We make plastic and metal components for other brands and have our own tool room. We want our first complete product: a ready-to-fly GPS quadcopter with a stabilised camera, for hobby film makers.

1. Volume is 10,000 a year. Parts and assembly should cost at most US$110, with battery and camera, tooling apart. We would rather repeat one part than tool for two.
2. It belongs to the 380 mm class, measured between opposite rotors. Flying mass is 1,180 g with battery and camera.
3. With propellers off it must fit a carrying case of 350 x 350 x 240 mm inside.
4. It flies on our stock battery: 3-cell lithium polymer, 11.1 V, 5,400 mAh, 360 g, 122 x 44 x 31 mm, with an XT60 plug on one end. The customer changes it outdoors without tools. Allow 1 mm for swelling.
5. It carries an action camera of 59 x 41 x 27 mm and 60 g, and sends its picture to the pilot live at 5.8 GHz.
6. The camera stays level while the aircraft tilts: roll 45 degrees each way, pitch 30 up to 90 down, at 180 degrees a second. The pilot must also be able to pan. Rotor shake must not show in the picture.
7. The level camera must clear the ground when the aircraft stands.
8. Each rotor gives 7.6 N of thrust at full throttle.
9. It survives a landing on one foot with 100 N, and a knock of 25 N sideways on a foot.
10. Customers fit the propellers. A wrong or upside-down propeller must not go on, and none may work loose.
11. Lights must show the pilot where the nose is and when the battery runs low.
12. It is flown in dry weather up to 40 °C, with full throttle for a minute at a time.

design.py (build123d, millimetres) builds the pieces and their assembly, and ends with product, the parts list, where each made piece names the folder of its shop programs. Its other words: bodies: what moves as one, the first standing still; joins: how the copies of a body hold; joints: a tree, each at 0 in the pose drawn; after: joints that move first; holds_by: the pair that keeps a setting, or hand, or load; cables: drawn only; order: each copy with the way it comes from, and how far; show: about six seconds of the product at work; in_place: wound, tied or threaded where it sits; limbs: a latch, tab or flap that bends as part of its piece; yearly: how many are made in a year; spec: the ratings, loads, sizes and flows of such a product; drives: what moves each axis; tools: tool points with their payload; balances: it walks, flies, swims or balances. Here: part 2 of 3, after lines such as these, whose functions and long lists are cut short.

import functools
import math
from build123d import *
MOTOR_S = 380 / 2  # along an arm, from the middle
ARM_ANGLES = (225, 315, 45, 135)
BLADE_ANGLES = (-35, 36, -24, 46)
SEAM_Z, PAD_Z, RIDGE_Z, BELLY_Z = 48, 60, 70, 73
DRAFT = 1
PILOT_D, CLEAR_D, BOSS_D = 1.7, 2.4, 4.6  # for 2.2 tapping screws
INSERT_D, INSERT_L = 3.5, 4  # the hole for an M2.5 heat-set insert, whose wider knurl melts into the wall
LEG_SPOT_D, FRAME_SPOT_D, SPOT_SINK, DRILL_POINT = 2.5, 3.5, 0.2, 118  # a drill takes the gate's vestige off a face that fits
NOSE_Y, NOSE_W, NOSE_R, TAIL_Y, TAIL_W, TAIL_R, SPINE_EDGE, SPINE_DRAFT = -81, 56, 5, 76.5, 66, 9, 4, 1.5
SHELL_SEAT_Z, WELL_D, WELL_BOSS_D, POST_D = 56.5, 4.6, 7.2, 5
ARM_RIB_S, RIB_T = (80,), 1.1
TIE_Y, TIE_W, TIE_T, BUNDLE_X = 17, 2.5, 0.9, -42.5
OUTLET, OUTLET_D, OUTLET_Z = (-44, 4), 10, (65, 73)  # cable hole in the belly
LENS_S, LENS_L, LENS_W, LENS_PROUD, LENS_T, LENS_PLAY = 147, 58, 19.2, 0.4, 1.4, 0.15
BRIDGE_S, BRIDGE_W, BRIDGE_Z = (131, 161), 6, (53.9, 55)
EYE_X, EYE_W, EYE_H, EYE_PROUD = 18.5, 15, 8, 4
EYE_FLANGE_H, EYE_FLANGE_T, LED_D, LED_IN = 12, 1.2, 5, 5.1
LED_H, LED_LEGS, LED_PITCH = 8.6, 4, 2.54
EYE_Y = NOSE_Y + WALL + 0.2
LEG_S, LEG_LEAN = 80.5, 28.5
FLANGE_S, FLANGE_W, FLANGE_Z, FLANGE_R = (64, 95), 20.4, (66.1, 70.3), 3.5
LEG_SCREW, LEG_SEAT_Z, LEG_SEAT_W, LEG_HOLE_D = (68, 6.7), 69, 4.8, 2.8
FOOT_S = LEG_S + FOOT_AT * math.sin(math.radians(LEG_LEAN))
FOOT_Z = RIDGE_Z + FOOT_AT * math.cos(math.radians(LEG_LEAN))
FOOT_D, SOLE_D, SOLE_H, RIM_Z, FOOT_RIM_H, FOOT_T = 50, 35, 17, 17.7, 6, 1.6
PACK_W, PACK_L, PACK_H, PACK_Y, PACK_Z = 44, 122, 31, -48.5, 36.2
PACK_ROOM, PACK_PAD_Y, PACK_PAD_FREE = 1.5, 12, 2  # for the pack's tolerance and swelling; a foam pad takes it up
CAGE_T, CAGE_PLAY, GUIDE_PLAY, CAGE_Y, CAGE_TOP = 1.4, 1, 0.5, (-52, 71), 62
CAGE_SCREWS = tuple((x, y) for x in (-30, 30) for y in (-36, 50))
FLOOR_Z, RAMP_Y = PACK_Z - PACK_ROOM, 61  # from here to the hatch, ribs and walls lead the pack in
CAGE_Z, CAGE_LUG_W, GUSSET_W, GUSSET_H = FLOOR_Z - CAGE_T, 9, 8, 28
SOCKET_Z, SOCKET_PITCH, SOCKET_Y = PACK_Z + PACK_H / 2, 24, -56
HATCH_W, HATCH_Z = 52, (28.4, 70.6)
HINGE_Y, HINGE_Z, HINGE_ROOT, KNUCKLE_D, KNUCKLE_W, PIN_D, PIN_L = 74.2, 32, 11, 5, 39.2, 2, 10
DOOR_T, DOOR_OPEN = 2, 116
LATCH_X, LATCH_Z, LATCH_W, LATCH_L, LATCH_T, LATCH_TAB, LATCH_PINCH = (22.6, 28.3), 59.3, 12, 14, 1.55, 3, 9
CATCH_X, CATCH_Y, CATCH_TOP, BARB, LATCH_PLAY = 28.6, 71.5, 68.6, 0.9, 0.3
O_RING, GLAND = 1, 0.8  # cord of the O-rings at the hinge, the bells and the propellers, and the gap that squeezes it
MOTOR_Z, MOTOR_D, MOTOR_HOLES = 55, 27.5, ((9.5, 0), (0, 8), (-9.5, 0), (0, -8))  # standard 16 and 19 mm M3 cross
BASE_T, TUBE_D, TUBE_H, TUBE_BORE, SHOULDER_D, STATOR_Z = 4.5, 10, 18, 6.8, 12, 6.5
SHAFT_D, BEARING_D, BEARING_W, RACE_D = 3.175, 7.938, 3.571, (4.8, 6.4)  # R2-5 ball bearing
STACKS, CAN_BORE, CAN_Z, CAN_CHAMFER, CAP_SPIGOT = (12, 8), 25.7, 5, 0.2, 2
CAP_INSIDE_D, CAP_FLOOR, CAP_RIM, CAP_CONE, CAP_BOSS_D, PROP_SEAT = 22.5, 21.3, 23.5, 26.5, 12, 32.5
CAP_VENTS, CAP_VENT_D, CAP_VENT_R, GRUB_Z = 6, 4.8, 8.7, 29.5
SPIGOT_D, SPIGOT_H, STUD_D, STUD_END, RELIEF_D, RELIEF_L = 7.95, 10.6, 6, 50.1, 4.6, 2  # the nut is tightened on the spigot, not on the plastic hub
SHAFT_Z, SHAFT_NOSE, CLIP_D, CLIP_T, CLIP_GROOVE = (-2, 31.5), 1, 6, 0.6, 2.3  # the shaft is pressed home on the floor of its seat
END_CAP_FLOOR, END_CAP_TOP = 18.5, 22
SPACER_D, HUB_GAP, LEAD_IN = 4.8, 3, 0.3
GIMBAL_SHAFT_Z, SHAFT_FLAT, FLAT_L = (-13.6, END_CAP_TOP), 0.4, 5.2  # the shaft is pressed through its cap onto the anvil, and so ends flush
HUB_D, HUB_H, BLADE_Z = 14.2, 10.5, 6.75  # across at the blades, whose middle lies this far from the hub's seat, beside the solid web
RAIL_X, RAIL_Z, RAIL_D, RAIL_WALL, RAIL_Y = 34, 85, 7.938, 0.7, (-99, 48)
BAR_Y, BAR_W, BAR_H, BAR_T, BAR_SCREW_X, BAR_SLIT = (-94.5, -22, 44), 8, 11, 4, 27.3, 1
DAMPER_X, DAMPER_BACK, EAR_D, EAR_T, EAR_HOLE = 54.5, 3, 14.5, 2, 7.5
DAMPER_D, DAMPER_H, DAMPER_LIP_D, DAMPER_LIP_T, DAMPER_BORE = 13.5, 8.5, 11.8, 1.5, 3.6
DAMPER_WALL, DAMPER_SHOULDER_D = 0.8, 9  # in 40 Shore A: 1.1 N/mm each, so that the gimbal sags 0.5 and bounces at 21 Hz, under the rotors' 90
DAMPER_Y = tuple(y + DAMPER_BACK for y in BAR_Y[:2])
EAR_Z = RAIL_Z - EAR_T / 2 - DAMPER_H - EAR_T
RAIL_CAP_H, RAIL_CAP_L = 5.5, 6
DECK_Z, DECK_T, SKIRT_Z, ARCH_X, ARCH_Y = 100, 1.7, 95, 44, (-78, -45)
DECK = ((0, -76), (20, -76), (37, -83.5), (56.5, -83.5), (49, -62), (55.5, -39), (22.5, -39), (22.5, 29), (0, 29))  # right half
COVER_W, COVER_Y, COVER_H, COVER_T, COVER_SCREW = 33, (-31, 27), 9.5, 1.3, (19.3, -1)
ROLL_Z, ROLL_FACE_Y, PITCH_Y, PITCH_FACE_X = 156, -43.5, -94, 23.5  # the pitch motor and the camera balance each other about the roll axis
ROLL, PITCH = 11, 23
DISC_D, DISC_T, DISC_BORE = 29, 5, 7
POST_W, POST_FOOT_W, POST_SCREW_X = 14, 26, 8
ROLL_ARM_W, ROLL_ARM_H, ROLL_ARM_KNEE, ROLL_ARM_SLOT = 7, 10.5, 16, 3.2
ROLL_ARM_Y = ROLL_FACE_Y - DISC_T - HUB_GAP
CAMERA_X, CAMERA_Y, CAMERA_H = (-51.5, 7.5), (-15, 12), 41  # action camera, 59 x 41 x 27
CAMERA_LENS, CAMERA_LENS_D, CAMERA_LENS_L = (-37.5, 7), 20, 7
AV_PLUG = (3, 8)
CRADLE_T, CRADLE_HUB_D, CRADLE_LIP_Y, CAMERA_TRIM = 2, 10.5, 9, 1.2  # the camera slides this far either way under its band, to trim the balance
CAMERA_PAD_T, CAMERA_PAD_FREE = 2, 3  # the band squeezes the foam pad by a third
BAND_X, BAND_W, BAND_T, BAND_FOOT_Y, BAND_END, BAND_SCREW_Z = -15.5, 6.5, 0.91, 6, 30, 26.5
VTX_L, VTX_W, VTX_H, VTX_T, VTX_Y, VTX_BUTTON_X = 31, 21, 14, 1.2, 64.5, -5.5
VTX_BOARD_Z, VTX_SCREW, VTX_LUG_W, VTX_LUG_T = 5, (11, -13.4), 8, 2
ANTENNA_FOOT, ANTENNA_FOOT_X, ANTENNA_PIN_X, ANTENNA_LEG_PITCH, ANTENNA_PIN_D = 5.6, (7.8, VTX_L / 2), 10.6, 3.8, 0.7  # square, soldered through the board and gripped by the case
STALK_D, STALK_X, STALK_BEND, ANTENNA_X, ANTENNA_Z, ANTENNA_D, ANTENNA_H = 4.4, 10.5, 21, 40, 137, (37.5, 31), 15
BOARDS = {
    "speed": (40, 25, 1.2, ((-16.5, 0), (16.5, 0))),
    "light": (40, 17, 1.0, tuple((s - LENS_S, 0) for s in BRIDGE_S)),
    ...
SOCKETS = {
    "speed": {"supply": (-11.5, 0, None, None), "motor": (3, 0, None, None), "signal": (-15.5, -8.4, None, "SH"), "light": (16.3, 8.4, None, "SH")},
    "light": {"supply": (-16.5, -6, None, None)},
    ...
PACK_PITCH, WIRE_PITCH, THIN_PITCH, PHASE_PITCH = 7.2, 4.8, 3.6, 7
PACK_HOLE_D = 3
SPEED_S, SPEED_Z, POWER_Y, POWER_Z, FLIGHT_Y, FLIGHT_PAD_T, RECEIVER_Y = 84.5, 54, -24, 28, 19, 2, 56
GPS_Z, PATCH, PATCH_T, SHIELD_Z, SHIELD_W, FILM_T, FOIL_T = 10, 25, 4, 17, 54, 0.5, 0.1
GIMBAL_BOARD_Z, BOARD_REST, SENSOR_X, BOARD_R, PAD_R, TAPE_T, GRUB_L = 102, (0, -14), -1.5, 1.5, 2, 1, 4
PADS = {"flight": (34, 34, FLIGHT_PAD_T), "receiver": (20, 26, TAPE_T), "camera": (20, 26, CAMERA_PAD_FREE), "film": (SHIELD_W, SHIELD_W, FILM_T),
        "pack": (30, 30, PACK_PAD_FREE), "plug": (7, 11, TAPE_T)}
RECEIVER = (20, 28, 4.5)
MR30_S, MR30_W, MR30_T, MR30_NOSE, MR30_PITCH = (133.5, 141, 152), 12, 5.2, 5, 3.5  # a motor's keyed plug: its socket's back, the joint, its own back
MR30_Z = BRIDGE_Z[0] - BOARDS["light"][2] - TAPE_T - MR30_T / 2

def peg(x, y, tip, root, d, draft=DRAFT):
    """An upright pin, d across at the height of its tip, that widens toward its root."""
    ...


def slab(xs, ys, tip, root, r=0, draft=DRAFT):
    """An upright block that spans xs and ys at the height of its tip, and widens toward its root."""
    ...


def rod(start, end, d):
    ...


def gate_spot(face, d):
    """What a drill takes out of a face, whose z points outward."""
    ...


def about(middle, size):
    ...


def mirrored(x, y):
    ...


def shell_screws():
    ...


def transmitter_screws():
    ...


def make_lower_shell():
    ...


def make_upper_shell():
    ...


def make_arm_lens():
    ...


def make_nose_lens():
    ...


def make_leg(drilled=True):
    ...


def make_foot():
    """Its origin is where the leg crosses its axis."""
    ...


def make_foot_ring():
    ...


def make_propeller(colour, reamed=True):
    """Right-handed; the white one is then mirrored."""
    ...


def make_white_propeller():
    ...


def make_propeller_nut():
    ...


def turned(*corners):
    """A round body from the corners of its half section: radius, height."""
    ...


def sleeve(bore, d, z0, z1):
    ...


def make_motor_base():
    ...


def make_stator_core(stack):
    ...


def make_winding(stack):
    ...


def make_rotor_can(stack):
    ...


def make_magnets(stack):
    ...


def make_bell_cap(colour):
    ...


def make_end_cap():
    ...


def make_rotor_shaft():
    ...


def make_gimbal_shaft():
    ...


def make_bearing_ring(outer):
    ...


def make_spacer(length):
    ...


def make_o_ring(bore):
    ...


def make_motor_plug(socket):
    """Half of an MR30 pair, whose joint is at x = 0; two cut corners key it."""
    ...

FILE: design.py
def make_e_clip():
    with BuildPart() as clip:
        with BuildSketch():
            Circle(CLIP_D / 2)
            Circle(CLIP_GROOVE / 2, mode=Mode.SUBTRACT)
            Polygon((0, -0.95), (0.8, -0.95), (3, -1.5), (3, 1.5), (0.8, 0.95), (0, 0.95), align=None, mode=Mode.SUBTRACT)
        extrude(amount=CLIP_T)
    return clip.part


# ---- Battery bay
def pack_socket_holes():
    return [(x, SOCKET_Z) for x in (-SOCKET_PITCH / 2, SOCKET_PITCH / 2)]


def power_screws():
    return [(x, POWER_Y + y) for x, y in BOARDS["power"][3]]


def cage_mouth(half, end, floor):
    """The walls flare out to the hatch's width."""
    wide = half + (HATCH_W - PACK_W) / 2 - CAGE_PLAY
    with BuildPart() as mouth:
        with BuildSketch(Plane.XY.offset(floor)):
            Polygon((half - 1, RAMP_Y - 3), (wide, end), (-wide, end), (1 - half, RAMP_Y - 3), align=None)
        with BuildSketch(Plane.XY.offset(CAGE_TOP)):
            Polygon((half - 0.5, RAMP_Y - 3), (wide + 0.5, end), (-wide - 0.5, end), (-half + 0.5, RAMP_Y - 3), align=None)
        loft()
    return mouth.part


@functools.cache
def battery_cage_forms():
    """The cage's outer body, and the bay in it with the notches of its walls."""
    inner, (front, back) = PACK_W / 2 + CAGE_PLAY, CAGE_Y
    side, top = inner + CAGE_T, CAGE_TOP
    with BuildPart() as gusset:
        add(slab((inner + 0.6, side + GUSSET_W + 1), about(0, RIB_T), top - GUSSET_H - 2, top - 1, draft=0.5))
        split(bisect_by=Plane((side, 0, top - GUSSET_H), z_dir=(2 - GUSSET_H, 0, GUSSET_W)))
    with BuildPart() as outer:
        add([slab((-side, side), (front, back), CAGE_Z, top, 1), cage_mouth(side, back - 0.1, CAGE_Z)])
        add([slab(sorted((x * 0.7, x * 1.12)), about(y, CAGE_LUG_W), top - 2, top, 1) for x, y in CAGE_SCREWS])
        add([Pos(0, y + t) * Rot(0, 0, 180 * (x < 0)) * gusset.part for x, y in CAGE_SCREWS for t in about(0, CAGE_LUG_W - 2)])
        add([peg(x, y, POWER_Z, CAGE_Z + 0.5, BOSS_D) for x, y in power_screws()])
        add([slab(sorted((hand * (KNUCKLE_W / 2 + GLAND), hand * (side - 0.1))), (back - HINGE_ROOT, HINGE_Y + 2.3), HINGE_Z - KNUCKLE_D / 2, FLOOR_Z - 0.2, 0.8) for hand in (-1, 1)])
        add([slab(sorted((hand * (inner - 0.4), hand * (side - 0.3))), (CAGE_SCREWS[-1][1] - CAGE_LUG_W, back), HINGE_Z - KNUCKLE_D / 2, FLOOR_Z - 0.2) for hand in (-1, 1)])  # ribs that carry the hinge's lugs
        add([rod((x, SOCKET_Y, z), (x, front + 0.5, z), BOSS_D) for x, z in pack_socket_holes()])
    with BuildPart() as bay:
        add([slab((-inner, inner), (front + CAGE_T, TAIL_Y + 5), FLOOR_Z, top + 1), cage_mouth(inner, back, FLOOR_Z)])
        add(slab(about(0, 3 * side), (back - 0.3, TAIL_Y + 5), FLOOR_Z - 0.2, top + 1))
        add([slab(about(0, 3 * side), ys, FLOOR_Z + 9, top + 1, draft=8) for ys in ((-24, -4), (4, 38), (58.5, TAIL_Y))])
        add([peg(x, y, top - 3, top + 1, CLEAR_D, 0) for x, y in CAGE_SCREWS])
        add([peg(x, y, POWER_Z, FLOOR_Z + 1, PILOT_D, 0) for x, y in power_screws()])
        add([slab(xs, about(POWER_Y, 28), CAGE_Z, FLOOR_Z + 1, 2) for xs in ((-19, -2), (2, 19))])
        add([peg(math.copysign(PACK_W / 2 + GUIDE_PLAY + 1, x), y, SOCKET_Z + 5, FLOOR_Z, 1.65, 0.5) for x, y in CAGE_SCREWS], mode=Mode.SUBTRACT)  # guide the pack's plug into its socket
    return outer.part, bay.part


def cage_side_cores():
    """The socket's window with its two screw holes, and the holes of the door's pins."""
    front = CAGE_Y[0] + CAGE_T
    window = [slab(about(0, 18.4), (SOCKET_Y, front + 0.2), SOCKET_Z - 5.7, SOCKET_Z + 5.7, draft=0), *[rod((x, SOCKET_Y, z), (x, front + 0.2, z), PILOT_D) for x, z in pack_socket_holes()]]
    return window, [rod((hand * (KNUCKLE_W / 2 + GLAND - 0.2), HINGE_Y, HINGE_Z), (hand * PACK_W, HINGE_Y, HINGE_Z), PIN_D - 0.016) for hand in (-1, 1)]


def make_battery_cage():
    (outer, bay), (window, pins) = battery_cage_forms(), cage_side_cores()
    with BuildPart() as cage:
        add(outer)
        add([bay, *window, *pins], mode=Mode.SUBTRACT)
    return cage.part


def door_pin_holes():
    return [rod((hand * (KNUCKLE_W / 2 - 6.2), 0, 0), (hand * PACK_W, 0, 0), PIN_D + 0.25) for hand in (-1, 1)]


def make_door_pin():
    with BuildPart() as pin:
        add(turned((0, -PIN_L), (PIN_D / 2 - LEAD_IN, -PIN_L), (PIN_D / 2, 0.6 - PIN_L), (PIN_D / 2, 0), (1.75, 0), (1.75, 1.3), (0, 1.3)))
        fillet(pin.edges().group_by(Axis.Z)[-1], 1.1)
    return pin.part


def latch_gap(reach=LATCH_X[1] - LATCH_T - 0.1):
    """From the fixed leg of the right-hand latch outward, in the door's coordinates."""
    with BuildPart() as gap:
        add(slab((LATCH_X[0] + LATCH_T + 0.1, reach), about(LATCH_Z - HINGE_Z, LATCH_W + 1), LATCH_L - LATCH_T, -KNUCKLE_D - LATCH_TAB, draft=0.5))
        fillet(gap.edges().filter_by(Axis.Y).group_by(Axis.Z)[-1], 1.1)
    return gap.part


def make_battery_door():
    """Its origin is on the hinge; y rises toward the belly and z points into the bay. Pinching the two hairpin latches frees it."""
    half, top, out = HATCH_W / 2 - 0.4, HATCH_Z[1] - HINGE_Z - 0.3, -KNUCKLE_D / 2
    (inner, outer), middle, wing = LATCH_X, LATCH_Z - HINGE_Z, (SEAM_Z - HINGE_Z + 0.4, CATCH_TOP - HINGE_Z - 0.3)
    back, barb, tab = out + DOOR_T, HINGE_Y - CATCH_Y + LATCH_PLAY, out - LATCH_TAB
    with BuildPart() as latch:
        with BuildSketch(Plane.XZ.offset(-middle)) as section:
            Polygon((inner, back), (inner + 2, back), (inner + 2, tab), (outer - 0.08, tab), (outer, barb), (CATCH_X + BARB, barb), (CATCH_X + BARB - 0.02, barb + 0.6), (outer - 0.04, barb + 4.5),
                    (outer - 0.1, LATCH_L), (inner + 0.13, LATCH_L), align=None)
            fillet(section.vertices().group_by(Axis.Y)[-1], 2.3)
        extrude(amount=LATCH_W, both=True)
        add(slab((0, TAIL_W), about(middle, LATCH_W - 0.2), LATCH_L + 1, back, draft=0.5).fuse(slab((0, TAIL_W), about(middle, LATCH_W - 0.02), tab - 1, back, draft=0.5)), mode=Mode.INTERSECT)
        add(latch_gap(), mode=Mode.SUBTRACT)
    with BuildPart() as door:
        with BuildSketch(Plane.XY.offset(out)) as plan:
            Polygon((0, 0), (KNUCKLE_W / 2, 0), (KNUCKLE_W / 2, 4.4), (half, 4.4), (half, wing[0]), (outer, wing[0]), (outer, wing[1]), (half, wing[1]), (half, top), (0, top), align=None)
            fillet(plan.vertices().filter_by(lambda v: v.X > half + 1 or (v.X > half - 1 and not wing[0] - 1 < v.Y < wing[1] + 1)), 1)
        extrude(amount=DOOR_T)
        add(latch_gap(TAIL_W), mode=Mode.SUBTRACT)
        add(latch.part)
        mirror(about=Plane.YZ)
        add(rod((-KNUCKLE_W / 2, 0, 0), (KNUCKLE_W / 2, 0, 0), KNUCKLE_D))
        add([slab(about(x, RIB_T), (8, middle), HINGE_Y - PACK_Y - PACK_L - 0.1, out + 1) for x in (-PACK_W / 4, PACK_W / 4)])
        add(door_pin_holes(), mode=Mode.SUBTRACT)
    return door.part


def make_battery():
    with BuildPart() as pack:
        with Locations((0, PACK_L / 2, PACK_H / 2)):
            Box(PACK_W, PACK_L, PACK_H)
        fillet(pack.edges(), 2.5)
        with Locations((0, -4.5, SOCKET_Z - PACK_Z)):
            Box(15.6, 9, 8.1)  # XT60 plug
        with Locations((0, 0, 6)):
            Box(12.4, 12, 5.8, mode=Mode.SUBTRACT)  # JST XH socket for the balance charger
        with BuildSketch(Plane.YZ):  # pull tab, folded flat
            Polygon((PACK_L - 1, 4), (PACK_L + 0.9, 4), (PACK_L + 0.9, PACK_H - 4), (PACK_L + 0.4, PACK_H - 4), (PACK_L + 0.4, 6), (PACK_L - 1, 6), align=None)
        extrude(amount=7, both=True)
    return pack.part


def make_battery_socket():
    """XT60 panel socket; the flange bears at y = 0."""
    with BuildPart() as socket:
        with BuildSketch(Plane.XZ):
            RectangleRounded(SOCKET_PITCH + 6, 11, 3)
            with GridLocations(SOCKET_PITCH, 0, 2, 1):
                Circle(CLEAR_D / 2, mode=Mode.SUBTRACT)
        extrude(amount=2)
        Box(18, 11, 11)
        with Locations((0, 2, 0)):
            Box(16, 8.4, 8.5, mode=Mode.SUBTRACT)
        chamfer(socket.faces().sort_by(Axis.Y)[-1].inner_wires()[0].edges(), 0.7)
        add([rod((x, -5, 0), (x, -10, 0), 4.4) for x in about(0, PACK_PITCH)])
    return socket.part


# ---- Rails and dampers
def make_rail():
    with BuildPart() as rail:
        add(sleeve(RAIL_D - 2 * RAIL_WALL, RAIL_D, 0, RAIL_Y[1] - RAIL_Y[0]))
    return rail.part


def make_rail_cap():
    r, plug = RAIL_D / 2 + 0.4, RAIL_D / 2 - RAIL_WALL + 0.2
    with BuildPart() as cap:
        with BuildSketch(Plane.XZ):
            with BuildLine():
                Polyline((0, RAIL_CAP_H), (0, RAIL_CAP_H - 2), (1.5, RAIL_CAP_H - 2.8), (1.7, -RAIL_CAP_L), (plug - 0.4, -RAIL_CAP_L), (plug, 0.6 - RAIL_CAP_L), (plug, 0), (r, 0), (r, RAIL_CAP_H - r))
                RadiusArc((r, RAIL_CAP_H - r), (0, RAIL_CAP_H), -r)
            make_face()
        revolve(axis=Axis.Z)
    return cap.part


def bar_clamp_cores():
    """Each rail's bore with its slit."""
    reach = BAR_W / 2 + 0.2
    return [rod((hand * RAIL_X, -reach, 0), (hand * RAIL_X, reach, 0), RAIL_D).fuse(slab(sorted((hand * (BAR_SCREW_X - 4.5), hand * RAIL_X)), (-reach, reach), -BAR_SLIT / 2, BAR_SLIT / 2, draft=0)) for hand in (-1, 1)]


def make_cross_bar(ears):
    """Its origin lies midway between the rails' axes."""
    root, ys = BAR_SCREW_X - 6, about(0, BAR_W)
    with BuildPart() as bar:
        add(slab((-RAIL_X, RAIL_X), ys, BAR_T, 0))
        add([slab(sorted((hand * root, hand * RAIL_X)), about(0, BAR_W - 0.06), -BAR_H / 2, 0) for hand in (-1, 1)])
        add([rod((x, ys[0], 0), (x, ys[1], 0), BAR_H + 0.2) for x in (-RAIL_X, RAIL_X)])
        add(slab(about(0, 2 * root - 4), about(0, BAR_W - 3.6), BAR_T - 1.8, -1), mode=Mode.SUBTRACT)
        if ears:
            with BuildSketch():
                Polygon((RAIL_X + 3, ys[0]), (DAMPER_X, DAMPER_BACK - BAR_W / 2), (DAMPER_X, DAMPER_BACK + BAR_W / 2), (RAIL_X + 3, ys[1]), align=None)
                with Locations((DAMPER_X, DAMPER_BACK)):
                    Circle(EAR_D / 2)
                    Circle(EAR_HOLE / 2, mode=Mode.SUBTRACT)
                mirror(about=Plane.YZ)
            extrude(amount=EAR_T / 2, both=True)
        add([peg(x, 0, -BAR_H, BAR_H, 2.8, 0) for x in (-BAR_SCREW_X, BAR_SCREW_X)], mode=Mode.SUBTRACT)
        add(bar_clamp_cores(), mode=Mode.SUBTRACT)
    return bar.part


def damper_core():
    h, bore = DAMPER_H / 2, DAMPER_BORE / 2
    end, roof, shoulder = h + EAR_T + DAMPER_LIP_T, h - 0.5, DAMPER_SHOULDER_D / 2 - 0.6
    with BuildPart() as core:
        with BuildSketch(Plane.XZ):
            with BuildLine():
                Polyline((shoulder, roof), (bore, roof), (bore, end), (0, end), (0, -end), (bore, -end), (bore, -roof), (shoulder, -roof))
                ThreePointArc((shoulder, -roof), (DAMPER_D / 2 - DAMPER_WALL, 0), (shoulder, roof))  # hollow
            make_face()
        revolve(axis=Axis.Z)
    return core.part


def make_damper():
    h, neck, lip, shoulder = DAMPER_H / 2, EAR_HOLE / 2, DAMPER_LIP_D / 2, DAMPER_SHOULDER_D / 2
    with BuildPart() as damper:
        with BuildSketch(Plane.XZ):
            with BuildLine():
                for way in (-1, 1):
                    Polyline([(r, way * z) for r, z in ((shoulder, h), (neck, h), (neck, h + EAR_T), (lip, h + EAR_T), (lip, h + EAR_T + DAMPER_LIP_T - 0.5), (lip - 0.5, h + EAR_T + DAMPER_LIP_T), (0, h + EAR_T + DAMPER_LIP_T))])
                ThreePointArc((shoulder, -h), (DAMPER_D / 2, 0), (shoulder, h))
                Line((0, -h - EAR_T - DAMPER_LIP_T), (0, h + EAR_T + DAMPER_LIP_T))
            make_face()
        revolve(axis=Axis.Z)
        add(damper_core(), mode=Mode.SUBTRACT)
    return damper.part


# ---- Gimbal
def gimbal_board_screws():
    return [(y, sum(COVER_Y) / 2 + x) for x, y in BOARDS["gimbal"][3]]


def cover_screws():
    return [(hand * COVER_SCREW[0], COVER_SCREW[1]) for hand in (-1, 1)]


def post_screws():
    return [(x, ROLL_FACE_Y - DISC_T / 2) for x in (-POST_SCREW_X, POST_SCREW_X)]


def deck_prism(inset, top):
    with BuildPart() as prism:
        with BuildSketch(Plane.XY.offset(EAR_Z)) as plan:
            Polygon(*DECK[1:-1], *[(-x, y) for x, y in DECK[-2:0:-1]], align=None)
            fillet(plan.vertices(), DECK_T + 1)
            if inset:
                offset(amount=-inset)
        extrude(amount=top - EAR_Z, taper=DRAFT)
    return prism.part


@functools.cache
def floating_frame_forms():
    """The frame's outer body, the room under its deck, and the holes that enter from above."""
    under = DECK_Z - DECK_T
    with BuildPart() as outer:
        add(deck_prism(0, DECK_Z))
        with BuildSketch(Plane.XY.offset(EAR_Z)):
            for y, root in zip(DAMPER_Y, (DECK[3][1] + 1.2, DECK[5][1] - 1.2)):
                Polygon((ARCH_X + 2, root), (DAMPER_X - 1, root), (DAMPER_X + 3, y), (DAMPER_X - 5, y), align=None) if y > root else Polygon((DAMPER_X - 5, y), (DAMPER_X + 3, y), (DAMPER_X - 1, root), (ARCH_X + 2, root), align=None)
                with Locations((DAMPER_X, y)):
                    Circle(EAR_D / 2)
                    Circle(EAR_HOLE / 2, mode=Mode.SUBTRACT)
            mirror(about=Plane.YZ)
        extrude(amount=EAR_T)
        add([peg(x, y, GIMBAL_BOARD_Z, under, BOSS_D) for x, y in (*gimbal_board_screws(), BOARD_REST)])
        add([slab(about(0, POST_FOOT_W), about(ROLL_FACE_Y - DISC_T / 2 + way * (DISC_T / 2 + 0.9), 1.4), GIMBAL_BOARD_Z, under) for way in (-1, 1)])  # locate the roll bracket
    with BuildPart() as arches:
        add(slab(about(0, 2 * ARCH_X), (-120, 60), SKIRT_Z, EAR_Z - 1, draft=2))
        fillet(arches.edges().filter_by(Axis.Y).group_by(Axis.Z)[-1], 6)
        add(slab((-70, 70), ARCH_Y, SKIRT_Z - 0.5, EAR_Z - 1, draft=2))
    with BuildPart() as room:
        add([deck_prism(DECK_T, under), arches.part])
        add([peg(x, y, under - 4.5, DECK_Z, BOSS_D) for x, y in cover_screws()] + [peg(x, y, under - 3, DECK_Z, BOSS_D) for x, y in gimbal_board_screws()], mode=Mode.SUBTRACT)
        add([slab(about(x, 1.3), (DECK[1][1] - 5, DECK[5][1] - 10), SKIRT_Z + 0.3, DECK_Z, draft=0.5) for x in (-16, 16)] + [slab((-60, 60), about(ROLL_FACE_Y - 9, 1.3), SKIRT_Z + 0.6, DECK_Z, draft=0.5)], mode=Mode.SUBTRACT)
    holes = [peg(x, y, top - 6, top + 1, PILOT_D + 0.1, 0) for top, places in ((DECK_Z + 0.6, cover_screws()), (GIMBAL_BOARD_Z, gimbal_board_screws())) for x, y in places]
    return outer.part, room.part, holes + [peg(x, y, under, DECK_Z + 1, 2.8, 0) for x, y in post_screws()]


def make_floating_frame():
    outer, room, holes = floating_frame_forms()
    with BuildPart() as frame:
        add(outer)
        add([room, *holes], mode=Mode.SUBTRACT)
        add(gate_spot(Plane((*BOARD_REST, GIMBAL_BOARD_Z)), FRAME_SPOT_D), mode=Mode.SUBTRACT)
    return frame.part


@functools.cache
def controller_cover_forms():
    """Its origin is on the deck."""
    plugs = COVER_H - COVER_T - 0.15
    with BuildPart() as outer:
        add(slab(about(0, COVER_W), COVER_Y, COVER_H, 0, 2))
        fillet(outer.edges().group_by(Axis.Z)[-1], 1.5)
        add([slab(sorted((x * 0.8, x * 1.15)), about(y, 7), 1.6, 0, 1.5) for x, y in cover_screws()])
    with BuildPart() as room:
        add(slab(about(0, COVER_W - 2 * COVER_T), (COVER_Y[0] + COVER_T, COVER_Y[1] - COVER_T), COVER_H - COVER_T, -1, 0.8))
        add([peg(x, y, 1.6, -1, CLEAR_D, 0) for x, y in cover_screws()])
        add([slab((-COVER_W, 0), ys, plugs, -1) for ys in ((-21.5, -6.5), (3.5, 22.5))])  # the plugs' ways
        add(slab((7.5, COVER_W), about(sum(COVER_Y) / 2 + SOCKETS["gimbal"]["tilt"][0], 9.5), COVER_H, -1))
        add([slab(about(SOCKETS["gimbal"][name][1], 6), (COVER_Y[0] - 1, 0), plugs, -1) for name in ("roll", "pitch")])
    return outer.part, room.part


def make_controller_cover():
    outer, room = controller_cover_forms()
    with BuildPart() as cover:
        add(outer)
        add(room, mode=Mode.SUBTRACT)
    return cover.part


def disc_holes():
    """Through a motor flange that lies under z = 0: the shaft's way and four countersunk M3 holes."""
    sunk = turned((0, 0), (1.7, 0), (1.7, 1.75 - DISC_T), (3.45, -DISC_T), (0, -DISC_T))
    return [peg(0, 0, -DISC_T, 0, DISC_BORE, 0), *[Pos(x, y) * sunk for x, y in MOTOR_HOLES]]


def make_roll_bracket(drilled=True):
    """In the roll motor's coordinates: y runs toward the deck."""
    foot = ROLL_Z - DECK_Z
    with BuildPart() as bracket:
        with BuildSketch(Plane.XY.offset(-DISC_T / 2)) as plan:
            Polygon((-POST_W / 2, 0), (POST_W / 2, 0), (POST_W / 2, foot - 22), (POST_FOOT_W / 2, foot - 9), (POST_FOOT_W / 2, foot), (-POST_FOOT_W / 2, foot), (-POST_FOOT_W / 2, foot - 9), (-POST_W / 2, foot - 22), align=None)
            Circle(DISC_D / 2)
            fillet(plan.vertices().filter_by(lambda v: 5 < v.Y < foot - 1), 5)
        extrude(amount=DISC_T / 2, both=True)
        add(slab(about(0, POST_W - 6), (DISC_D / 2 + 3, foot - 12), -DISC_T / 2, 1, 2, 8), mode=Mode.SUBTRACT)
        fillet(bracket.faces().filter_by(Plane.XY).sort_by(Axis.Z)[1].edges(), 0.8)
        if drilled:
            add(disc_holes() + [rod((x, foot, -DISC_T / 2), (x, foot - 7.5, -DISC_T / 2), 2.5) for x, _ in post_screws()], mode=Mode.SUBTRACT)
    return bracket.part


def pitch_motor_plane():
    """In the roll arm's coordinates, whose y axis is the roll axis."""
    return Plane((PITCH_FACE_X, PITCH_Y, 0), (0, -1, 0), (1, 0, 0))


def make_roll_arm(drilled=True):
    back, front, inner = ROLL_ARM_Y, ROLL_ARM_Y - ROLL_ARM_W, PITCH_FACE_X - DISC_T
    outer, end, knee = inner + ROLL_ARM_W + 1.5, PITCH_Y + DISC_D / 2 + 0.5, ROLL_ARM_KNEE
    with BuildPart() as arm:
        with BuildSketch() as plan:
            Polygon((-5.5, back), (-5.5, front), (knee - 2.5, front), (inner, front - inner + knee - 2.5), (inner, PITCH_Y + 10), (PITCH_FACE_X, PITCH_Y + 10), (PITCH_FACE_X, end), (outer, end + 2), (outer, back - outer + knee), (knee, back), align=None)
            fillet(plan.vertices().filter_by(lambda v: v.Y > end + 3), 2.5)
        extrude(amount=ROLL_ARM_H / 2, both=True, taper=2)
        add(rod((inner, PITCH_Y, 0), (PITCH_FACE_X, PITCH_Y, 0), DISC_D))
        with BuildSketch() as slot:
            with BuildLine() as way:
                FilletPolyline((11, (back + front) / 2), (knee - 1, (back + front) / 2), (inner + 2.5, (back + front) / 2 - inner - 3.5 + knee), radius=6)
            SlotArc(way.wire(), ROLL_ARM_SLOT - 0.5)
        extrude(amount=ROLL_ARM_H / 2, both=True, taper=-4, mode=Mode.SUBTRACT)
        if drilled:
            add([pitch_motor_plane() * hole for hole in disc_holes()], mode=Mode.SUBTRACT)
            add([rod((0, back + 1, 0), (0, front - 1, 0), SHAFT_D + 0.025), rod((0, roll_grub_y(), 0), (0, roll_grub_y(), ROLL_ARM_H), 3)], mode=Mode.SUBTRACT)
    return arm.part


def roll_grub_y():
    return ROLL_FACE_Y + GIMBAL_SHAFT_Z[0] + FLAT_L / 2


def pitch_grub_x():
    return PITCH_FACE_X + GIMBAL_SHAFT_Z[0] + FLAT_L / 2


def sensor_screws():
    return [(SENSOR_X + x, y) for x, y in BOARDS["sensor"][3]]


@functools.cache
def cradle_forms():
    """The cradle's outer body and what the die's core takes from it. x is the pitch axis, z points away from the lens."""
    floor, side, half = CAMERA_Y[1] + CAMERA_PAD_T, CAMERA_X[1] + CAMERA_TRIM, CAMERA_H / 2 + 0.2
    back, hub_end, left, band = floor + CRADLE_T, PITCH_FACE_X - DISC_T - HUB_GAP, CAMERA_X[0] + 1, BAND_X - BAND_W / 2
    with BuildPart() as outer:
        add(slab((left, side + CRADLE_T + 0.3), about(0, 2 * (half + CRADLE_T)), back, 0, 1.5, 1.5))
        add(slab((band + 0.1, band + BAND_W), about(0, 2 * BAND_END - 1), back - 0.3, 0, 1.5, 1.5))
        add(rod((side, 0, 0), (hub_end, 0, 0), CRADLE_HUB_D))
        add([peg(x, y, back + 2.5, back - 1, 5, 3) for x, y in sensor_screws()])
    with BuildPart() as room:
        add(slab((left - 5, side), (-half, half), floor, -CRADLE_HUB_D, draft=3.5))
        add([slab((left - 5, 50), sorted((hand * (CRADLE_HUB_D / 2 + 0.4), hand * 50)), BAND_FOOT_Y, -CRADLE_HUB_D, draft=2) for hand in (-1, 1)])
        add([slab(xs, about(0, 2 * BAND_END), CRADLE_LIP_Y, -CRADLE_HUB_D, draft=2) for xs in ((left - 5, band - 0.8), (band + BAND_W + 0.8, side - 1))])
        pad = about(BAND_X, PADS["camera"][0] + 2)
        add([slab(xs, ys, back, floor - 1, 3, 3) for xs, ys in (((left + 3, pad[0]), about(0, CAMERA_H - 6)), ((pad[1], side - 2), (3 - CAMERA_H / 2, 3)))])  # windows
    return outer.part, room.part


def make_cradle(drilled=True):
    outer, room = cradle_forms()
    back = CAMERA_Y[1] + CAMERA_PAD_T + CRADLE_T
    with BuildPart() as cradle:
        add(outer)
        add(room, mode=Mode.SUBTRACT)
        if drilled:
            add([rod((CAMERA_X[1], 0, 0), (PITCH_FACE_X, 0, 0), SHAFT_D + 0.025), rod((pitch_grub_x(), 0, 0), (pitch_grub_x(), 0, -CRADLE_HUB_D), 3)], mode=Mode.SUBTRACT)
            add([peg(x, y, 0, back + 3, 2, 0) for x, y in sensor_screws() + [(BAND_X, hand * BAND_SCREW_Z) for hand in (-1, 1)]], mode=Mode.SUBTRACT)
    return cradle.part


def make_camera_band():
    """In the camera's coordinates, centred across its width."""
    front, half, t = CAMERA_Y[0] - BAND_T, CAMERA_H / 2, BAND_T
    with BuildPart() as band:
        with BuildSketch(Plane.YZ) as strip:
            Polygon((front, 0), (front + t, 0), (front + t, half), (BAND_FOOT_Y, half), (BAND_FOOT_Y, BAND_END), (BAND_FOOT_Y - t, BAND_END), (BAND_FOOT_Y - t, half + t), (front, half + t), align=None)
            for y, z, r in ((front + t, half, t), (front, half + t, 2 * t), (BAND_FOOT_Y - t, half + t, t), (BAND_FOOT_Y, half, 2 * t)):
                fillet(strip.vertices().sort_by_distance((y, z, 0))[0], r)
            mirror(about=Plane.XZ)
        extrude(amount=BAND_W / 2, both=True)
        add([rod((0, 0, z), (0, BAND_FOOT_Y, z), CLEAR_D) for z in (-BAND_SCREW_Z, BAND_SCREW_Z)], mode=Mode.SUBTRACT)
    return band.part

def make_camera():
    """x is the pitch axis and the lens looks along -y."""
    (left, right), (front, back), top = CAMERA_X, CAMERA_Y, CAMERA_H / 2
    lens = Plane((CAMERA_LENS[0], front, CAMERA_LENS[1]), (1, 0, 0), (0, -1, 0))
    with BuildPart() as camera:
        add(slab(CAMERA_X, CAMERA_Y, -top, top, draft=0))
        fillet(camera.edges(), 1.8)
        add([slab((left + 15.5, left + 15.5 + w), (-7.5, 1.5), top - deep, top, draft=0) for w, deep in ((6, 0.5), (2, 1.8))], mode=Mode.SUBTRACT)  # battery latch
        add([slab(about(x, 0.5), (front + 2, 4.8), top - 0.5, top, draft=0) for x in (left + 23.5, right - 3.5)], mode=Mode.SUBTRACT)
        add([peg(right - 5 - 2 * i, y, top - 0.8, top, 0.8, 0) for i in range(18) for y in (5.8, 7.6)], mode=Mode.SUBTRACT)  # speaker
        add(lens * turned((0, 0), (CAMERA_LENS_D / 2 + 1.5, 0), (CAMERA_LENS_D / 2, 1.5), (CAMERA_LENS_D / 2, CAMERA_LENS_L), (CAMERA_LENS_D / 2 - 1.5, CAMERA_LENS_L), (CAMERA_LENS_D / 2 - 1.5, CAMERA_LENS_L - 1), (0, CAMERA_LENS_L - 1)))
        add(rod((right - 12, front + 1, -2), (right - 12, front - 0.6, -2), 10))  # power button
        add(slab((left, left + 6), about(AV_PLUG[0], 3), *about(AV_PLUG[1], 7), draft=0), mode=Mode.SUBTRACT)  # mini USB socket
        with BuildSketch(Plane.XY.offset(top)):  # diamond grip
            with Locations(((left + right) / 2, -4)):
                for way in (-45, 45):
                    with GridLocations(4, 0, 19, 1):
                        Rectangle(0.7, 40, rotation=way)
                Rectangle(right - left - 5, 17, mode=Mode.INTERSECT)
            with Locations((left + 18.5, -3)):
                Rectangle(8.5, 11, mode=Mode.SUBTRACT)
        extrude(amount=-0.35, mode=Mode.SUBTRACT)
    return camera.part


def make_camera_glass():
    r = CAMERA_LENS_D / 2 - 1.55
    with BuildPart() as glass:
        with BuildSketch(Plane.XZ):
            with BuildLine():
                Polyline((0, 3), (0, 0), (r, 0), (r, 0.8))
                RadiusArc((r, 0.8), (0, 3), -17.4)
            make_face()
        revolve(axis=Axis.Z)
    return glass.part


def make_camera_plug():
    with BuildPart() as plug:
        with Locations((-9.5, 0, 0)):
            Box(16, 4.4, 9)
        fillet(plug.edges().filter_by(Axis.X), 1.2)
        with Locations((2, 0, 0)):
            Box(8, 3, 7.04)
    return plug.part


# ---- Video transmitter: the origin is the middle of the case's rim
@functools.cache
def transmitter_case_forms():
    board_top = VTX_BOARD_Z + BOARDS["video"][2]
    with BuildPart() as outer:
        add(slab(about(0, VTX_L), about(0, VTX_W), VTX_H, 0, 1.8))
        fillet(outer.edges().group_by(Axis.Z)[-1], 0.8)
        add([slab(about(x, VTX_LUG_W), (y - VTX_Y - 2.6, 0), VTX_LUG_T, 0, 1.5) for x, y in transmitter_screws()])
    with BuildPart() as room:
        add([peg(x, y - VTX_Y, VTX_LUG_T, -1, CLEAR_D, 0) for x, y in transmitter_screws()])
        add(slab(about(0, VTX_L - 2 * VTX_T), about(0, VTX_W - 2 * VTX_T), VTX_H - VTX_T, -1, 0.6))
        add([peg(x, y, board_top, VTX_H, BOSS_D - 0.2, 0.5) for x, y in BOARDS["video"][3]], mode=Mode.SUBTRACT)
        add([peg(x, y, board_top + 6.2, board_top - 1, PILOT_D, 0) for x, y in BOARDS["video"][3]])
        add(slab((ANTENNA_PIN_X + 2, VTX_L), about(0, ANTENNA_FOOT + 2 * VTX_T), board_top + 0.1, VTX_H, draft=0.5), mode=Mode.SUBTRACT)  # cheeks that grip the antenna's foot
        add(slab((ANTENNA_PIN_X, VTX_L), about(0, ANTENNA_FOOT), board_top + ANTENNA_FOOT, -1, draft=0.5))
        add(slab((-VTX_L, 2 - VTX_L / 2), (-2, 7.4), board_top + 4.6, -1))
        add(slab(about(VTX_BUTTON_X, 5), about(0, 5), VTX_H, VTX_H - 2, 0.8))
    return outer.part, room.part


def make_transmitter_case():
    outer, room = transmitter_case_forms()
    with BuildPart() as case:
        add(outer)
        add(room, mode=Mode.SUBTRACT)
    return case.part


def stalk_z():
    return BELLY_Z + VTX_BOARD_Z + BOARDS["video"][2] + ANTENNA_FOOT / 2


def antenna_pins():
    """The core's pin, then the four legs of the screen."""
    return [(ANTENNA_PIN_X + x, y) for x, y in ((0, 0), *mirrored(ANTENNA_LEG_PITCH / 2, ANTENNA_LEG_PITCH / 2))]


def make_antenna_foot():
    with BuildPart() as foot:
        add(slab(ANTENNA_FOOT_X, about(0, ANTENNA_FOOT), *about(0, ANTENNA_FOOT), draft=0))
        add([peg(x, y, -ANTENNA_FOOT / 2 - 2, 0, ANTENNA_PIN_D - 0.1, 0) for x, y in antenna_pins()])
        add(rod((STALK_X, 0, 0), (ANTENNA_FOOT_X[1], 0, 0), STALK_D), mode=Mode.SUBTRACT)
    return foot.part


def make_antenna_stalk():
    with BuildPart() as stalk:
        with BuildLine(Plane.XZ):
            FilletPolyline((STALK_X, 0), (ANTENNA_X, 0), (ANTENNA_X, ANTENNA_Z - stalk_z()), radius=STALK_BEND)
        with BuildSketch(Plane.YZ.offset(STALK_X)):
            Circle(STALK_D / 2)
        sweep()
    return stalk.part


def make_antenna_cap():
    big, small = (d / 2 for d in ANTENNA_D)
    with BuildPart() as cap:
        add(turned((0, 0), (big, 0), (big, 2), (small, ANTENNA_H), (small - 5, ANTENNA_H), (small - 5.5, ANTENNA_H - 0.5), (0, ANTENNA_H - 0.5)))
        fillet(cap.edges().filter_by(GeomType.CIRCLE).filter_by(lambda e: abs(e.radius - small) < 0.01), 2.5)
    return cap.part


# ---- Boards, pads and small parts
def make_board(kind):
    length, width, thick, holes = BOARDS[kind]
    with BuildPart() as board:
        with BuildSketch():
            RectangleRounded(length, width, BOARD_R)
            if holes:
                with Locations(*holes):
                    Circle(CLEAR_D / 2, mode=Mode.SUBTRACT)
            if kind == "power":  # for the pack's leads
                with Locations(SOCKETS[kind]["pack"][:2]):
                    with GridLocations(PACK_PITCH, 0, 2, 1):
                        Circle(PACK_HOLE_D / 2, mode=Mode.SUBTRACT)
            if kind == "video":
                with Locations(*antenna_pins()):
                    Circle(ANTENNA_PIN_D / 2, mode=Mode.SUBTRACT)
        extrude(amount=thick)
    return board.part


def make_pad(length, width, thick):
    with BuildPart() as pad:
        with BuildSketch():
            RectangleRounded(length, width, PAD_R)
        extrude(amount=thick)
    return pad.part


def make_lamp():
    with BuildPart() as lamp:
        add(turned((0, 0), (2.9, 0), (2.9, 1), (LED_D / 2, 1), (LED_D / 2, LED_H), (0, LED_H)))
        fillet(lamp.edges().group_by(Axis.Z)[-1], 2.45)
        add([slab(about(x, 0.5), about(0, 0.5), -LED_LEGS, 0.5, draft=0) for x in (-LED_PITCH / 2, LED_PITCH / 2)])
    return lamp.part


def make_grommet():
    r, inside = OUTLET_D / 2, OUTLET_Z[0] - OUTLET_Z[1]
    with BuildPart() as grommet:
        add(turned((r - 1, inside - 0.6), (r - 0.4, inside - 1.4), (r, inside - 1.4), (r + 0.6, inside), (r, inside), (r, 0), (r + 1.6, 0), (r + 1.6, 1), (r + 1, 1.6), (r - 0.4, 1.6), (r - 1, 1)))
    return grommet.part


def make_cable_tie():
    """Round a rail, which is its origin, and the leads beside it."""
    reach = BUNDLE_X + RAIL_X
    with BuildPart() as tie:
        with BuildSketch():
            with Locations((reach / 2, 0)):
                SlotCenterToCenter(-reach, RAIL_D + 2 * TIE_T)
                SlotCenterToCenter(-reach, RAIL_D, mode=Mode.SUBTRACT)
        extrude(amount=TIE_W / 2, both=True)
        with Locations((reach / 2, RAIL_D / 2 + 2, 0)):
            Box(4.5, 3.4, 4.5)
    return tie.part


def make_screw(d, length, head_d, head_h, drive):
    """drive: the size of a hexagon socket, or 0 for a pan head with a cross recess."""
    with BuildPart() as screw:
        add(turned((0, -length), (0.38 * d, -length), (d / 2, 0.12 * d - length), (d / 2, 0), (head_d / 2, 0), (head_d / 2, head_h), (0, head_h)))
        fillet(screw.edges().group_by(Axis.Z)[-1], 0.1 * d if drive else 0.45 * head_h)
        with BuildSketch(Plane.XY.offset(head_h)):
            if drive:
                RegularPolygon(drive / 2, 6, major_radius=False)
            else:
                Rectangle(d, d / 4)
                Rectangle(d / 4, d)
        extrude(amount=-0.55 * head_h, mode=Mode.SUBTRACT)
    return screw.part


def make_sunk_screw(length):
    with BuildPart() as screw:
        add(turned((0, -length), (1.2, -length), (1.5, 0.3 - length), (1.5, -1.86), (3.36, 0), (0, 0)))
        with BuildSketch():
            RegularPolygon(1, 6, major_radius=False)
        extrude(amount=-1.3, mode=Mode.SUBTRACT)
    return screw.part


def make_grub_screw():
    with BuildPart() as screw:
        add(turned((0, -GRUB_L), (1.15, -GRUB_L), (1.5, 0.36 - GRUB_L), (1.5, 0), (0, 0)))
        with BuildSketch():
            RegularPolygon(0.75, 6, major_radius=False)
        extrude(amount=-1.2, mode=Mode.SUBTRACT)
    return screw.part


def make_clamp_nut():
    with BuildPart() as nut:
        with BuildSketch():
            RegularPolygon(2.5, 6, major_radius=False)
            Circle(1.25, mode=Mode.SUBTRACT)
        extrude(amount=2)
    return nut.part


# ---- Where things stand
FLIP = Rot(180, 0, 0)
ARMS = [Rot(0, 0, a) for a in ARM_ANGLES]
ROLL_FRAME = Pos(0, 0, ROLL_Z) * Rot(0, ROLL, 0)
PITCH_FRAME = ROLL_FRAME * Pos(0, PITCH_Y, 0) * Rot(PITCH, 0, 0)
CRADLE_FRAME = PITCH_FRAME * Rot(-90, 0, 0)
# The four flight motors, then roll and pitch: their fixed parts and their turning parts
STATORS = [arm * Pos(MOTOR_S, 0, MOTOR_Z) * Rot(0, 0, -45) * FLIP for arm in ARMS] + [Pos(0, ROLL_FACE_Y, ROLL_Z) * Rot(-90, 0, 0), ROLL_FRAME * pitch_motor_plane().location]
ROTORS = [Pos(f.position) * Rot(0, 0, a) * FLIP for f, a in zip(STATORS, BLADE_ANGLES)] + [ROLL_FRAME * Pos(0, ROLL_FACE_Y, 0) * Rot(-90, 0, 0), PITCH_FRAME * Plane((PITCH_FACE_X, 0, 0), (0, 0, -1), (1, 0, 0)).location]
PROPELLERS = [f * Pos(0, 0, PROP_SEAT + BLADE_Z) * FLIP for f in ROTORS[:4]]
MOTOR_PLUGS = [arm * Pos(MR30_S[1], 0, MR30_Z) for arm in ARMS]
BEARING_Z = (0, TUBE_H - BEARING_W)
EYES = [Pos(x, EYE_Y + EYE_FLANGE_T, SEAM_Z) * Rot(90, 0, 0) for x in (-EYE_X, EYE_X)]
DOOR_FRAME = Pos(0, HINGE_Y, HINGE_Z) * Rot(90, 0, 0)
VTX_FRAME = Pos(0, VTX_Y, BELLY_Z)
LENS_FRAME = PITCH_FRAME * Pos(CAMERA_LENS[0], CAMERA_Y[0], CAMERA_LENS[1]) * Rot(90, 0, 0)
PLUG_FRAME = PITCH_FRAME * Pos(CAMERA_X[0], *AV_PLUG)
BOARD_FRAMES = {
    "speed": [arm * Pos(SPEED_S, 0, SPEED_Z) * FLIP for arm in ARMS],
    "light": [arm * Pos(LENS_S, 0, BRIDGE_Z[0] - BOARDS["light"][2]) for arm in ARMS],
    "power": [Pos(0, POWER_Y, POWER_Z) * FLIP],
    "flight": [Pos(0, FLIGHT_Y, CAGE_Z - FLIGHT_PAD_T) * FLIP],
    "gps": [Pos(0, 0, GPS_Z)],
    "gimbal": [Pos(0, sum(COVER_Y) / 2, GIMBAL_BOARD_Z) * Rot(0, 0, 90)],
    "sensor": [CRADLE_FRAME * Pos(SENSOR_X, 0, CAMERA_Y[1] + CAMERA_PAD_T + CRADLE_T + 2.5)],
    "video": [VTX_FRAME * Pos(0, 0, VTX_BOARD_Z)],
}


def board_screws(kind, from_below=False):
    return [f * (Pos(x, y, 0) * FLIP if from_below else Pos(x, y, BOARDS[kind][2])) for f in BOARD_FRAMES[kind] for x, y in BOARDS[kind][3]]


if __name__ == "__main__":
    lens, eye, lamp, leg, foot, ring = make_arm_lens(), make_nose_lens(), make_lamp(), make_leg(), make_foot(), make_foot_ring()
    base, outer_ring, inner_ring, end_cap = make_motor_base(), make_bearing_ring(True), make_bearing_ring(False), make_end_cap()
    red_cap, white_cap, motor_socket, motor_plug = make_bell_cap("red"), make_bell_cap("white"), make_motor_plug(True), make_motor_plug(False)
    hinge_ring, bell_ring, hub_ring = make_o_ring(2), make_o_ring(3), make_o_ring(8)
    cores, windings, cans, magnets = ([make(stack) for stack in STACKS] for make in (make_stator_core, make_winding, make_rotor_can, make_magnets))
    rotor_shaft, gimbal_shaft, e_clip, nut = make_rotor_shaft(), make_gimbal_shaft(), make_e_clip(), make_propeller_nut()
    bell_spacer, hub_spacer, shim = make_spacer(CAP_FLOOR - GLAND - TUBE_H), make_spacer(DISC_T + HUB_GAP), make_spacer(END_CAP_FLOOR - TUBE_H)
    red, white = make_propeller("red"), make_white_propeller()
    rail, rail_cap, damper_bar, damper = make_rail(), make_rail_cap(), make_cross_bar(True), make_damper()
    boards, pads = {kind: make_board(kind) for kind in BOARDS}, {kind: make_pad(*size) for kind, size in PADS.items()}
    shell_screw, short_screw = (make_screw(2.2, length, 4.2, 1.83, 0) for length in (13, 6.5))
    motor_screw, leg_screw, band_screw, sensor_screw = make_screw(3, 6, 5.5, 3, 2.5), make_screw(2.5, 8, 4.5, 2.5, 2), make_screw(2, 6, 3.8, 2, 1.5), make_screw(2, 4, 4, 1.6, 0)
    mount_screw, clamp_screw, post_screw = (make_screw(2.5, length, 5, 2.1, 0) for length in (16, 12, 8))
    sunk_screw, grub, clamp_nut = make_sunk_screw(8), make_grub_screw(), make_clamp_nut()
    insert, pin = sleeve(2.5, INSERT_D, -INSERT_L, 0), make_door_pin()
    leg_screws = [arm * Pos(LEG_SCREW[0], t, 0) for arm in ARMS for t in (-LEG_SCREW[1], LEG_SCREW[1])]
    bar_screws = [Pos(x, y, RAIL_Z) for y in BAR_Y for x in (-BAR_SCREW_X, BAR_SCREW_X)]
    grub_back = SHAFT_D / 2 + GRUB_L

    assembly = Compound(children=[
        Location() * make_lower_shell(),  # Lower shell-1
        Location() * make_upper_shell(),  # Upper shell-1
        *[Pos(x, y, SHELL_SEAT_Z) * shell_screw for x, y in shell_screws()],  # Shell screw
        *[arm * lens for arm in ARMS],  # Arm lens
        *[f * boards["light"] for f in BOARD_FRAMES["light"]],  # Light board
        *[f * short_screw for f in board_screws("light", True)],  # Short screw
        *[f * boards["speed"] for f in BOARD_FRAMES["speed"]],  # Speed controller
        *[f * short_screw for f in board_screws("speed")],  # Short screw
        *[f * Pos(-PADS["plug"][0] / 2 - 0.2, 0, MR30_T / 2) * pads["plug"] for f in MOTOR_PLUGS],  # Plug tape
        *[f * motor_socket for f in MOTOR_PLUGS],  # Motor socket
        *[f * motor_plug for f in MOTOR_PLUGS],  # Motor plug
        *[f * eye for f in EYES],  # Nose lens
        *[f * Pos(0, 0, LED_IN - LED_H) * lamp for f in EYES],  # Nose lamp
        Pos(*OUTLET, OUTLET_Z[1]) * make_grommet(),  # Grommet-1
        Location() * make_battery_cage(),  # Battery cage-1
        *[Pos(x, y, CAGE_TOP - 2) * FLIP * short_screw for x, y in CAGE_SCREWS],  # Short screw
        Pos(0, SOCKET_Y, SOCKET_Z) * make_battery_socket(),  # Battery socket-1
        *[Pos(x, SOCKET_Y - 2, z) * Rot(90, 0, 0) * short_screw for x, z in pack_socket_holes()],  # Short screw
        Pos(0, PACK_PAD_Y, FLOOR_Z) * pads["pack"],  # Pack pad-1
        Pos(0, PACK_Y, PACK_Z) * make_battery(),  # Battery-1
        DOOR_FRAME * make_battery_door(),  # Battery door-1
        *[Pos(hand * (KNUCKLE_W + GLAND) / 2, HINGE_Y, HINGE_Z) * Rot(0, 90, 0) * hinge_ring for hand in (-1, 1)],  # Hinge ring
        *[Pos(hand * (PACK_W / 2 + CAGE_PLAY + CAGE_T - 0.03), HINGE_Y, HINGE_Z) * Rot(0, hand * 90, 0) * pin for hand in (-1, 1)],  # Door pin
        BOARD_FRAMES["power"][0] * boards["power"],  # Power board-1
        *[f * short_screw for f in board_screws("power")],  # Short screw
        Pos(0, FLIGHT_Y, CAGE_Z) * FLIP * pads["flight"],  # Controller pad-1
        BOARD_FRAMES["flight"][0] * boards["flight"],  # Flight controller-1
        Pos(0, RECEIVER_Y, CAGE_Z) * FLIP * pads["receiver"],  # Foam pad-1
        Pos(0, RECEIVER_Y, CAGE_Z - TAPE_T) * FLIP * make_pad(*RECEIVER),  # Receiver-1
        BOARD_FRAMES["gps"][0] * boards["gps"],  # GPS board-1
        *[f * short_screw for f in board_screws("gps")],  # Short screw
        Pos(0, 0, GPS_Z) * FLIP * make_pad(PATCH, PATCH, PATCH_T),  # GPS patch-1
        Pos(0, 0, SHIELD_Z) * pads["film"],  # Shield film-1
        Pos(0, 0, SHIELD_Z + FILM_T) * make_pad(SHIELD_W - 2, SHIELD_W - 2, FOIL_T),  # Shield foil-1
        *[f * Pos(0, 0, FLANGE_Z[0]) * insert for f in leg_screws],  # Insert
        *[arm * Pos(LEG_S, 0, RIDGE_Z) * Rot(0, LEG_LEAN, 0) * leg for arm in ARMS],  # Leg
        *[f * Pos(0, 0, LEG_SEAT_Z) * leg_screw for f in leg_screws],  # Leg screw
        *[arm * Pos(FOOT_S, 0, FOOT_Z) * foot for arm in ARMS],  # Foot
        *[arm * Pos(FOOT_S, 0, FOOT_Z + RIM_Z) * ring for arm in ARMS],  # Foot ring
        *[f * base for f in STATORS],  # Motor base
        *[f * Pos(0, 0, z) * outer_ring for f in STATORS for z in BEARING_Z],  # Bearing outer ring
        *[f * Pos(0, 0, z) * inner_ring for f in ROTORS for z in BEARING_Z],  # Bearing inner ring
        *[f * cores[0] for f in STATORS[:4]],  # Stator core
        *[f * windings[0] for f in STATORS[:4]],  # Stator winding
        *[f * Pos(x, y, MOTOR_Z - PAD_Z + 3) * FLIP * motor_screw for f in STATORS[:4] for x, y in MOTOR_HOLES],  # Motor screw
        *[f * cans[0] for f in ROTORS[:4]],  # Rotor can
        *[f * magnets[0] for f in ROTORS[:4]],  # Rotor magnets
        *[f * red_cap for f in ROTORS[:4:2]],  # Bell cap
        *[f * white_cap for f in ROTORS[1:4:2]],  # Left-hand bell cap
        *[f * rotor_shaft for f in ROTORS[:4]],  # Rotor shaft
        *[f * Pos(0, 0, TUBE_H) * bell_spacer for f in ROTORS[:4]],  # Bell spacer
        *[f * Pos(0, 0, CAP_FLOOR - GLAND / 2) * bell_ring for f in ROTORS[:4]],  # Bell ring
        *[f * Pos(0, 0, -CLIP_T) * e_clip for f in ROTORS[:4]],  # Shaft clip
        *[f * Pos(0, -grub_back, GRUB_Z) * Rot(90, 0, 0) * grub for f in ROTORS[:4]],  # Grub screw
        *[f * red for f in PROPELLERS[::2]],  # Red propeller
        *[f * white for f in PROPELLERS[1::2]],  # White propeller
        *[f * Pos(0, 0, PROP_SEAT + SPIGOT_H - GLAND / 2) * hub_ring for f in ROTORS[:4]],  # Hub ring
        *[f * Pos(0, 0, PROP_SEAT + SPIGOT_H) * nut for f in ROTORS[:4:2]],  # Propeller nut
        *[f * Pos(0, 0, PROP_SEAT + SPIGOT_H) * nut for f in ROTORS[1:4:2]],  # Left-hand propeller nut
        *[Pos(x, RAIL_Y[1], RAIL_Z) * Rot(90, 0, 0) * rail for x in (-RAIL_X, RAIL_X)],  # Rail
        *[Pos(x, RAIL_Y[0], RAIL_Z) * Rot(90, 0, 0) * rail_cap for x in (-RAIL_X, RAIL_X)],  # Rail cap
        *[Pos(0, y, RAIL_Z) * damper_bar for y in BAR_Y[:2]],  # Damper bar
        Pos(0, BAR_Y[2], RAIL_Z) * make_cross_bar(False),  # Rear bar-1
        *[f * Pos(0, 0, BAR_T) * clamp_screw for f in bar_screws[:2]],  # Clamp screw
        *[f * Pos(0, 0, -BAR_H / 2) * FLIP * clamp_nut for f in bar_screws[:2]],  # Clamp nut
        *[f * Pos(0, 0, -BAR_H / 2) * insert for f in bar_screws[2:]],  # Insert
        *[f * Pos(0, 0, BAR_T) * mount_screw for f in bar_screws[2:]],  # Mount screw
        *[Pos(x, y, EAR_Z + EAR_T + DAMPER_H / 2) * damper for y in DAMPER_Y for x in (-DAMPER_X, DAMPER_X)],  # Damper
        Location() * make_floating_frame(),  # Floating frame-1
        BOARD_FRAMES["gimbal"][0] * boards["gimbal"],  # Gimbal controller-1
        *[f * short_screw for f in board_screws("gimbal")],  # Short screw
        Pos(0, 0, DECK_Z) * make_controller_cover(),  # Controller cover-1
        *[Pos(x, y, DECK_Z + 1.6) * short_screw for x, y in cover_screws()],  # Short screw
        STATORS[4] * make_roll_bracket(),  # Roll bracket-1
        *[Pos(x, y, DECK_Z - DECK_T) * FLIP * post_screw for x, y in post_screws()],  # Bracket screw
        *[f * Pos(x, y, -DISC_T) * FLIP * sunk_screw for f in STATORS[4:] for x, y in MOTOR_HOLES],  # Flange screw
        *[f * cores[1] for f in STATORS[4:]],  # Gimbal stator core
        *[f * windings[1] for f in STATORS[4:]],  # Gimbal winding
        *[f * cans[1] for f in ROTORS[4:]],  # Gimbal can
        *[f * magnets[1] for f in ROTORS[4:]],  # Gimbal magnets
        *[f * end_cap for f in ROTORS[4:]],  # End cap
        *[f * gimbal_shaft for f in ROTORS[4:]],  # Gimbal shaft
        *[f * Pos(0, 0, TUBE_H) * shim for f in ROTORS[4:]],  # Shim
        *[f * Pos(0, 0, -DISC_T - HUB_GAP) * hub_spacer for f in ROTORS[4:]],  # Hub spacer
        *[f * Pos(0, SHAFT_FLAT - grub_back, GIMBAL_SHAFT_Z[0] + FLAT_L / 2) * Rot(90, 0, 0) * grub for f in ROTORS[4:]],  # Grub screw
        ROLL_FRAME * make_roll_arm(),  # Roll arm-1
        CRADLE_FRAME * make_cradle(),  # Cradle-1
        CRADLE_FRAME * Pos(BAND_X, 0, CAMERA_Y[1] + CAMERA_PAD_T - CAMERA_PAD_FREE) * pads["camera"],  # Camera pad-1
        BOARD_FRAMES["sensor"][0] * boards["sensor"],  # Sensor board-1
        *[f * sensor_screw for f in board_screws("sensor")],  # Sensor screw
        PITCH_FRAME * make_camera(),  # Camera-1
        LENS_FRAME * Pos(0, 0, CAMERA_LENS_L - 1) * make_camera_glass(),  # Camera glass-1
        PLUG_FRAME * make_camera_plug(),  # Camera plug-1
        PITCH_FRAME * Pos(BAND_X, 0, 0) * make_camera_band(),  # Camera band-1
        *[PITCH_FRAME * Pos(BAND_X, BAND_FOOT_Y - BAND_T, z) * Rot(90, 0, 0) * band_screw for z in (-BAND_SCREW_Z, BAND_SCREW_Z)],  # Band screw
        Pos(-RAIL_X, TIE_Y, RAIL_Z) * Rot(90, 0, 0) * make_cable_tie(),  # Cable tie-1
        VTX_FRAME * make_transmitter_case(),  # Transmitter case-1
        BOARD_FRAMES["video"][0] * boards["video"],  # Transmitter board-1
        *[f * short_screw for f in board_screws("video", True)],  # Short screw
        *[Pos(x, y, BELLY_Z + VTX_LUG_T) * short_screw for x, y in transmitter_screws()],  # Short screw
        Pos(0, VTX_Y, stalk_z()) * make_antenna_foot(),  # Antenna foot-1
        Pos(0, VTX_Y, stalk_z()) * make_antenna_stalk(),  # Antenna stalk-1
        Pos(ANTENNA_X, VTX_Y, ANTENNA_Z) * make_antenna_cap(),  # Antenna cap-1
    ])


def made(name, material, finish, **more):
    return {name: {"folder": name.lower().replace(" ", "_").replace("-", "_"), "material": material, "finish": finish, **more}}


def bought(name, what, finish=None, material=None, grams=None, **more):
    return {name: {"bought": what, **{k: v for k, v in (("finish", finish), ("material", material), ("grams", grams)) if v}, **more}}


def m6(male, z0, z1):
    return [{"male": male, "d": STUD_D, "pitch": 1, "from": [0, 0, z0], "to": [0, 0, z1]}]


CARBON, BLACK, BLACK_METAL, GREY_METAL, MILKY, FOAM = "#2b2b2b plastic", "#1b1b1d plastic", "#151517 paint", "#77777a paint", "#e9ebf2 plastic", "#222224 rubber"
ROTOR_STATOR, GIMBAL_STATOR = "wound stator 2212 12-slot, 950 rpm/V 11.1 V 15 A", "wound stator 2208 12-slot, 12 ohm 11.1 V"
BEARING, CAMERA, ANTENNA = "ball bearing R2-5ZZ 3.175 x 7.938 x 3.571", "action camera 1080p with its own cell", "antenna 5.8 GHz cloverleaf on a coaxial stalk"
MR30 = "MR30 three-pole plug pair 15 A"
pieces = {
    **made("Lower shell", "PC-ABS", CARBON),
    **made("Upper shell", "PC-ABS", CARBON),
    **made("Arm lens", "PC", MILKY),
    **made("Nose lens", "PC", MILKY),
    **made("Battery cage", "ABS", "#3a4044 plastic"),
    **made("Battery door", "PC-ABS", CARBON),
    **made("Leg", "PC-ABS", BLACK),
    **made("Foot", "ABS", BLACK),
    **made("Foot ring", "foam", FOAM),
    **made("Red propeller", "PA6-GF30", "#e8201c plastic"),
    **made("White propeller", "PA6-GF30", "#f0eff4 plastic"),
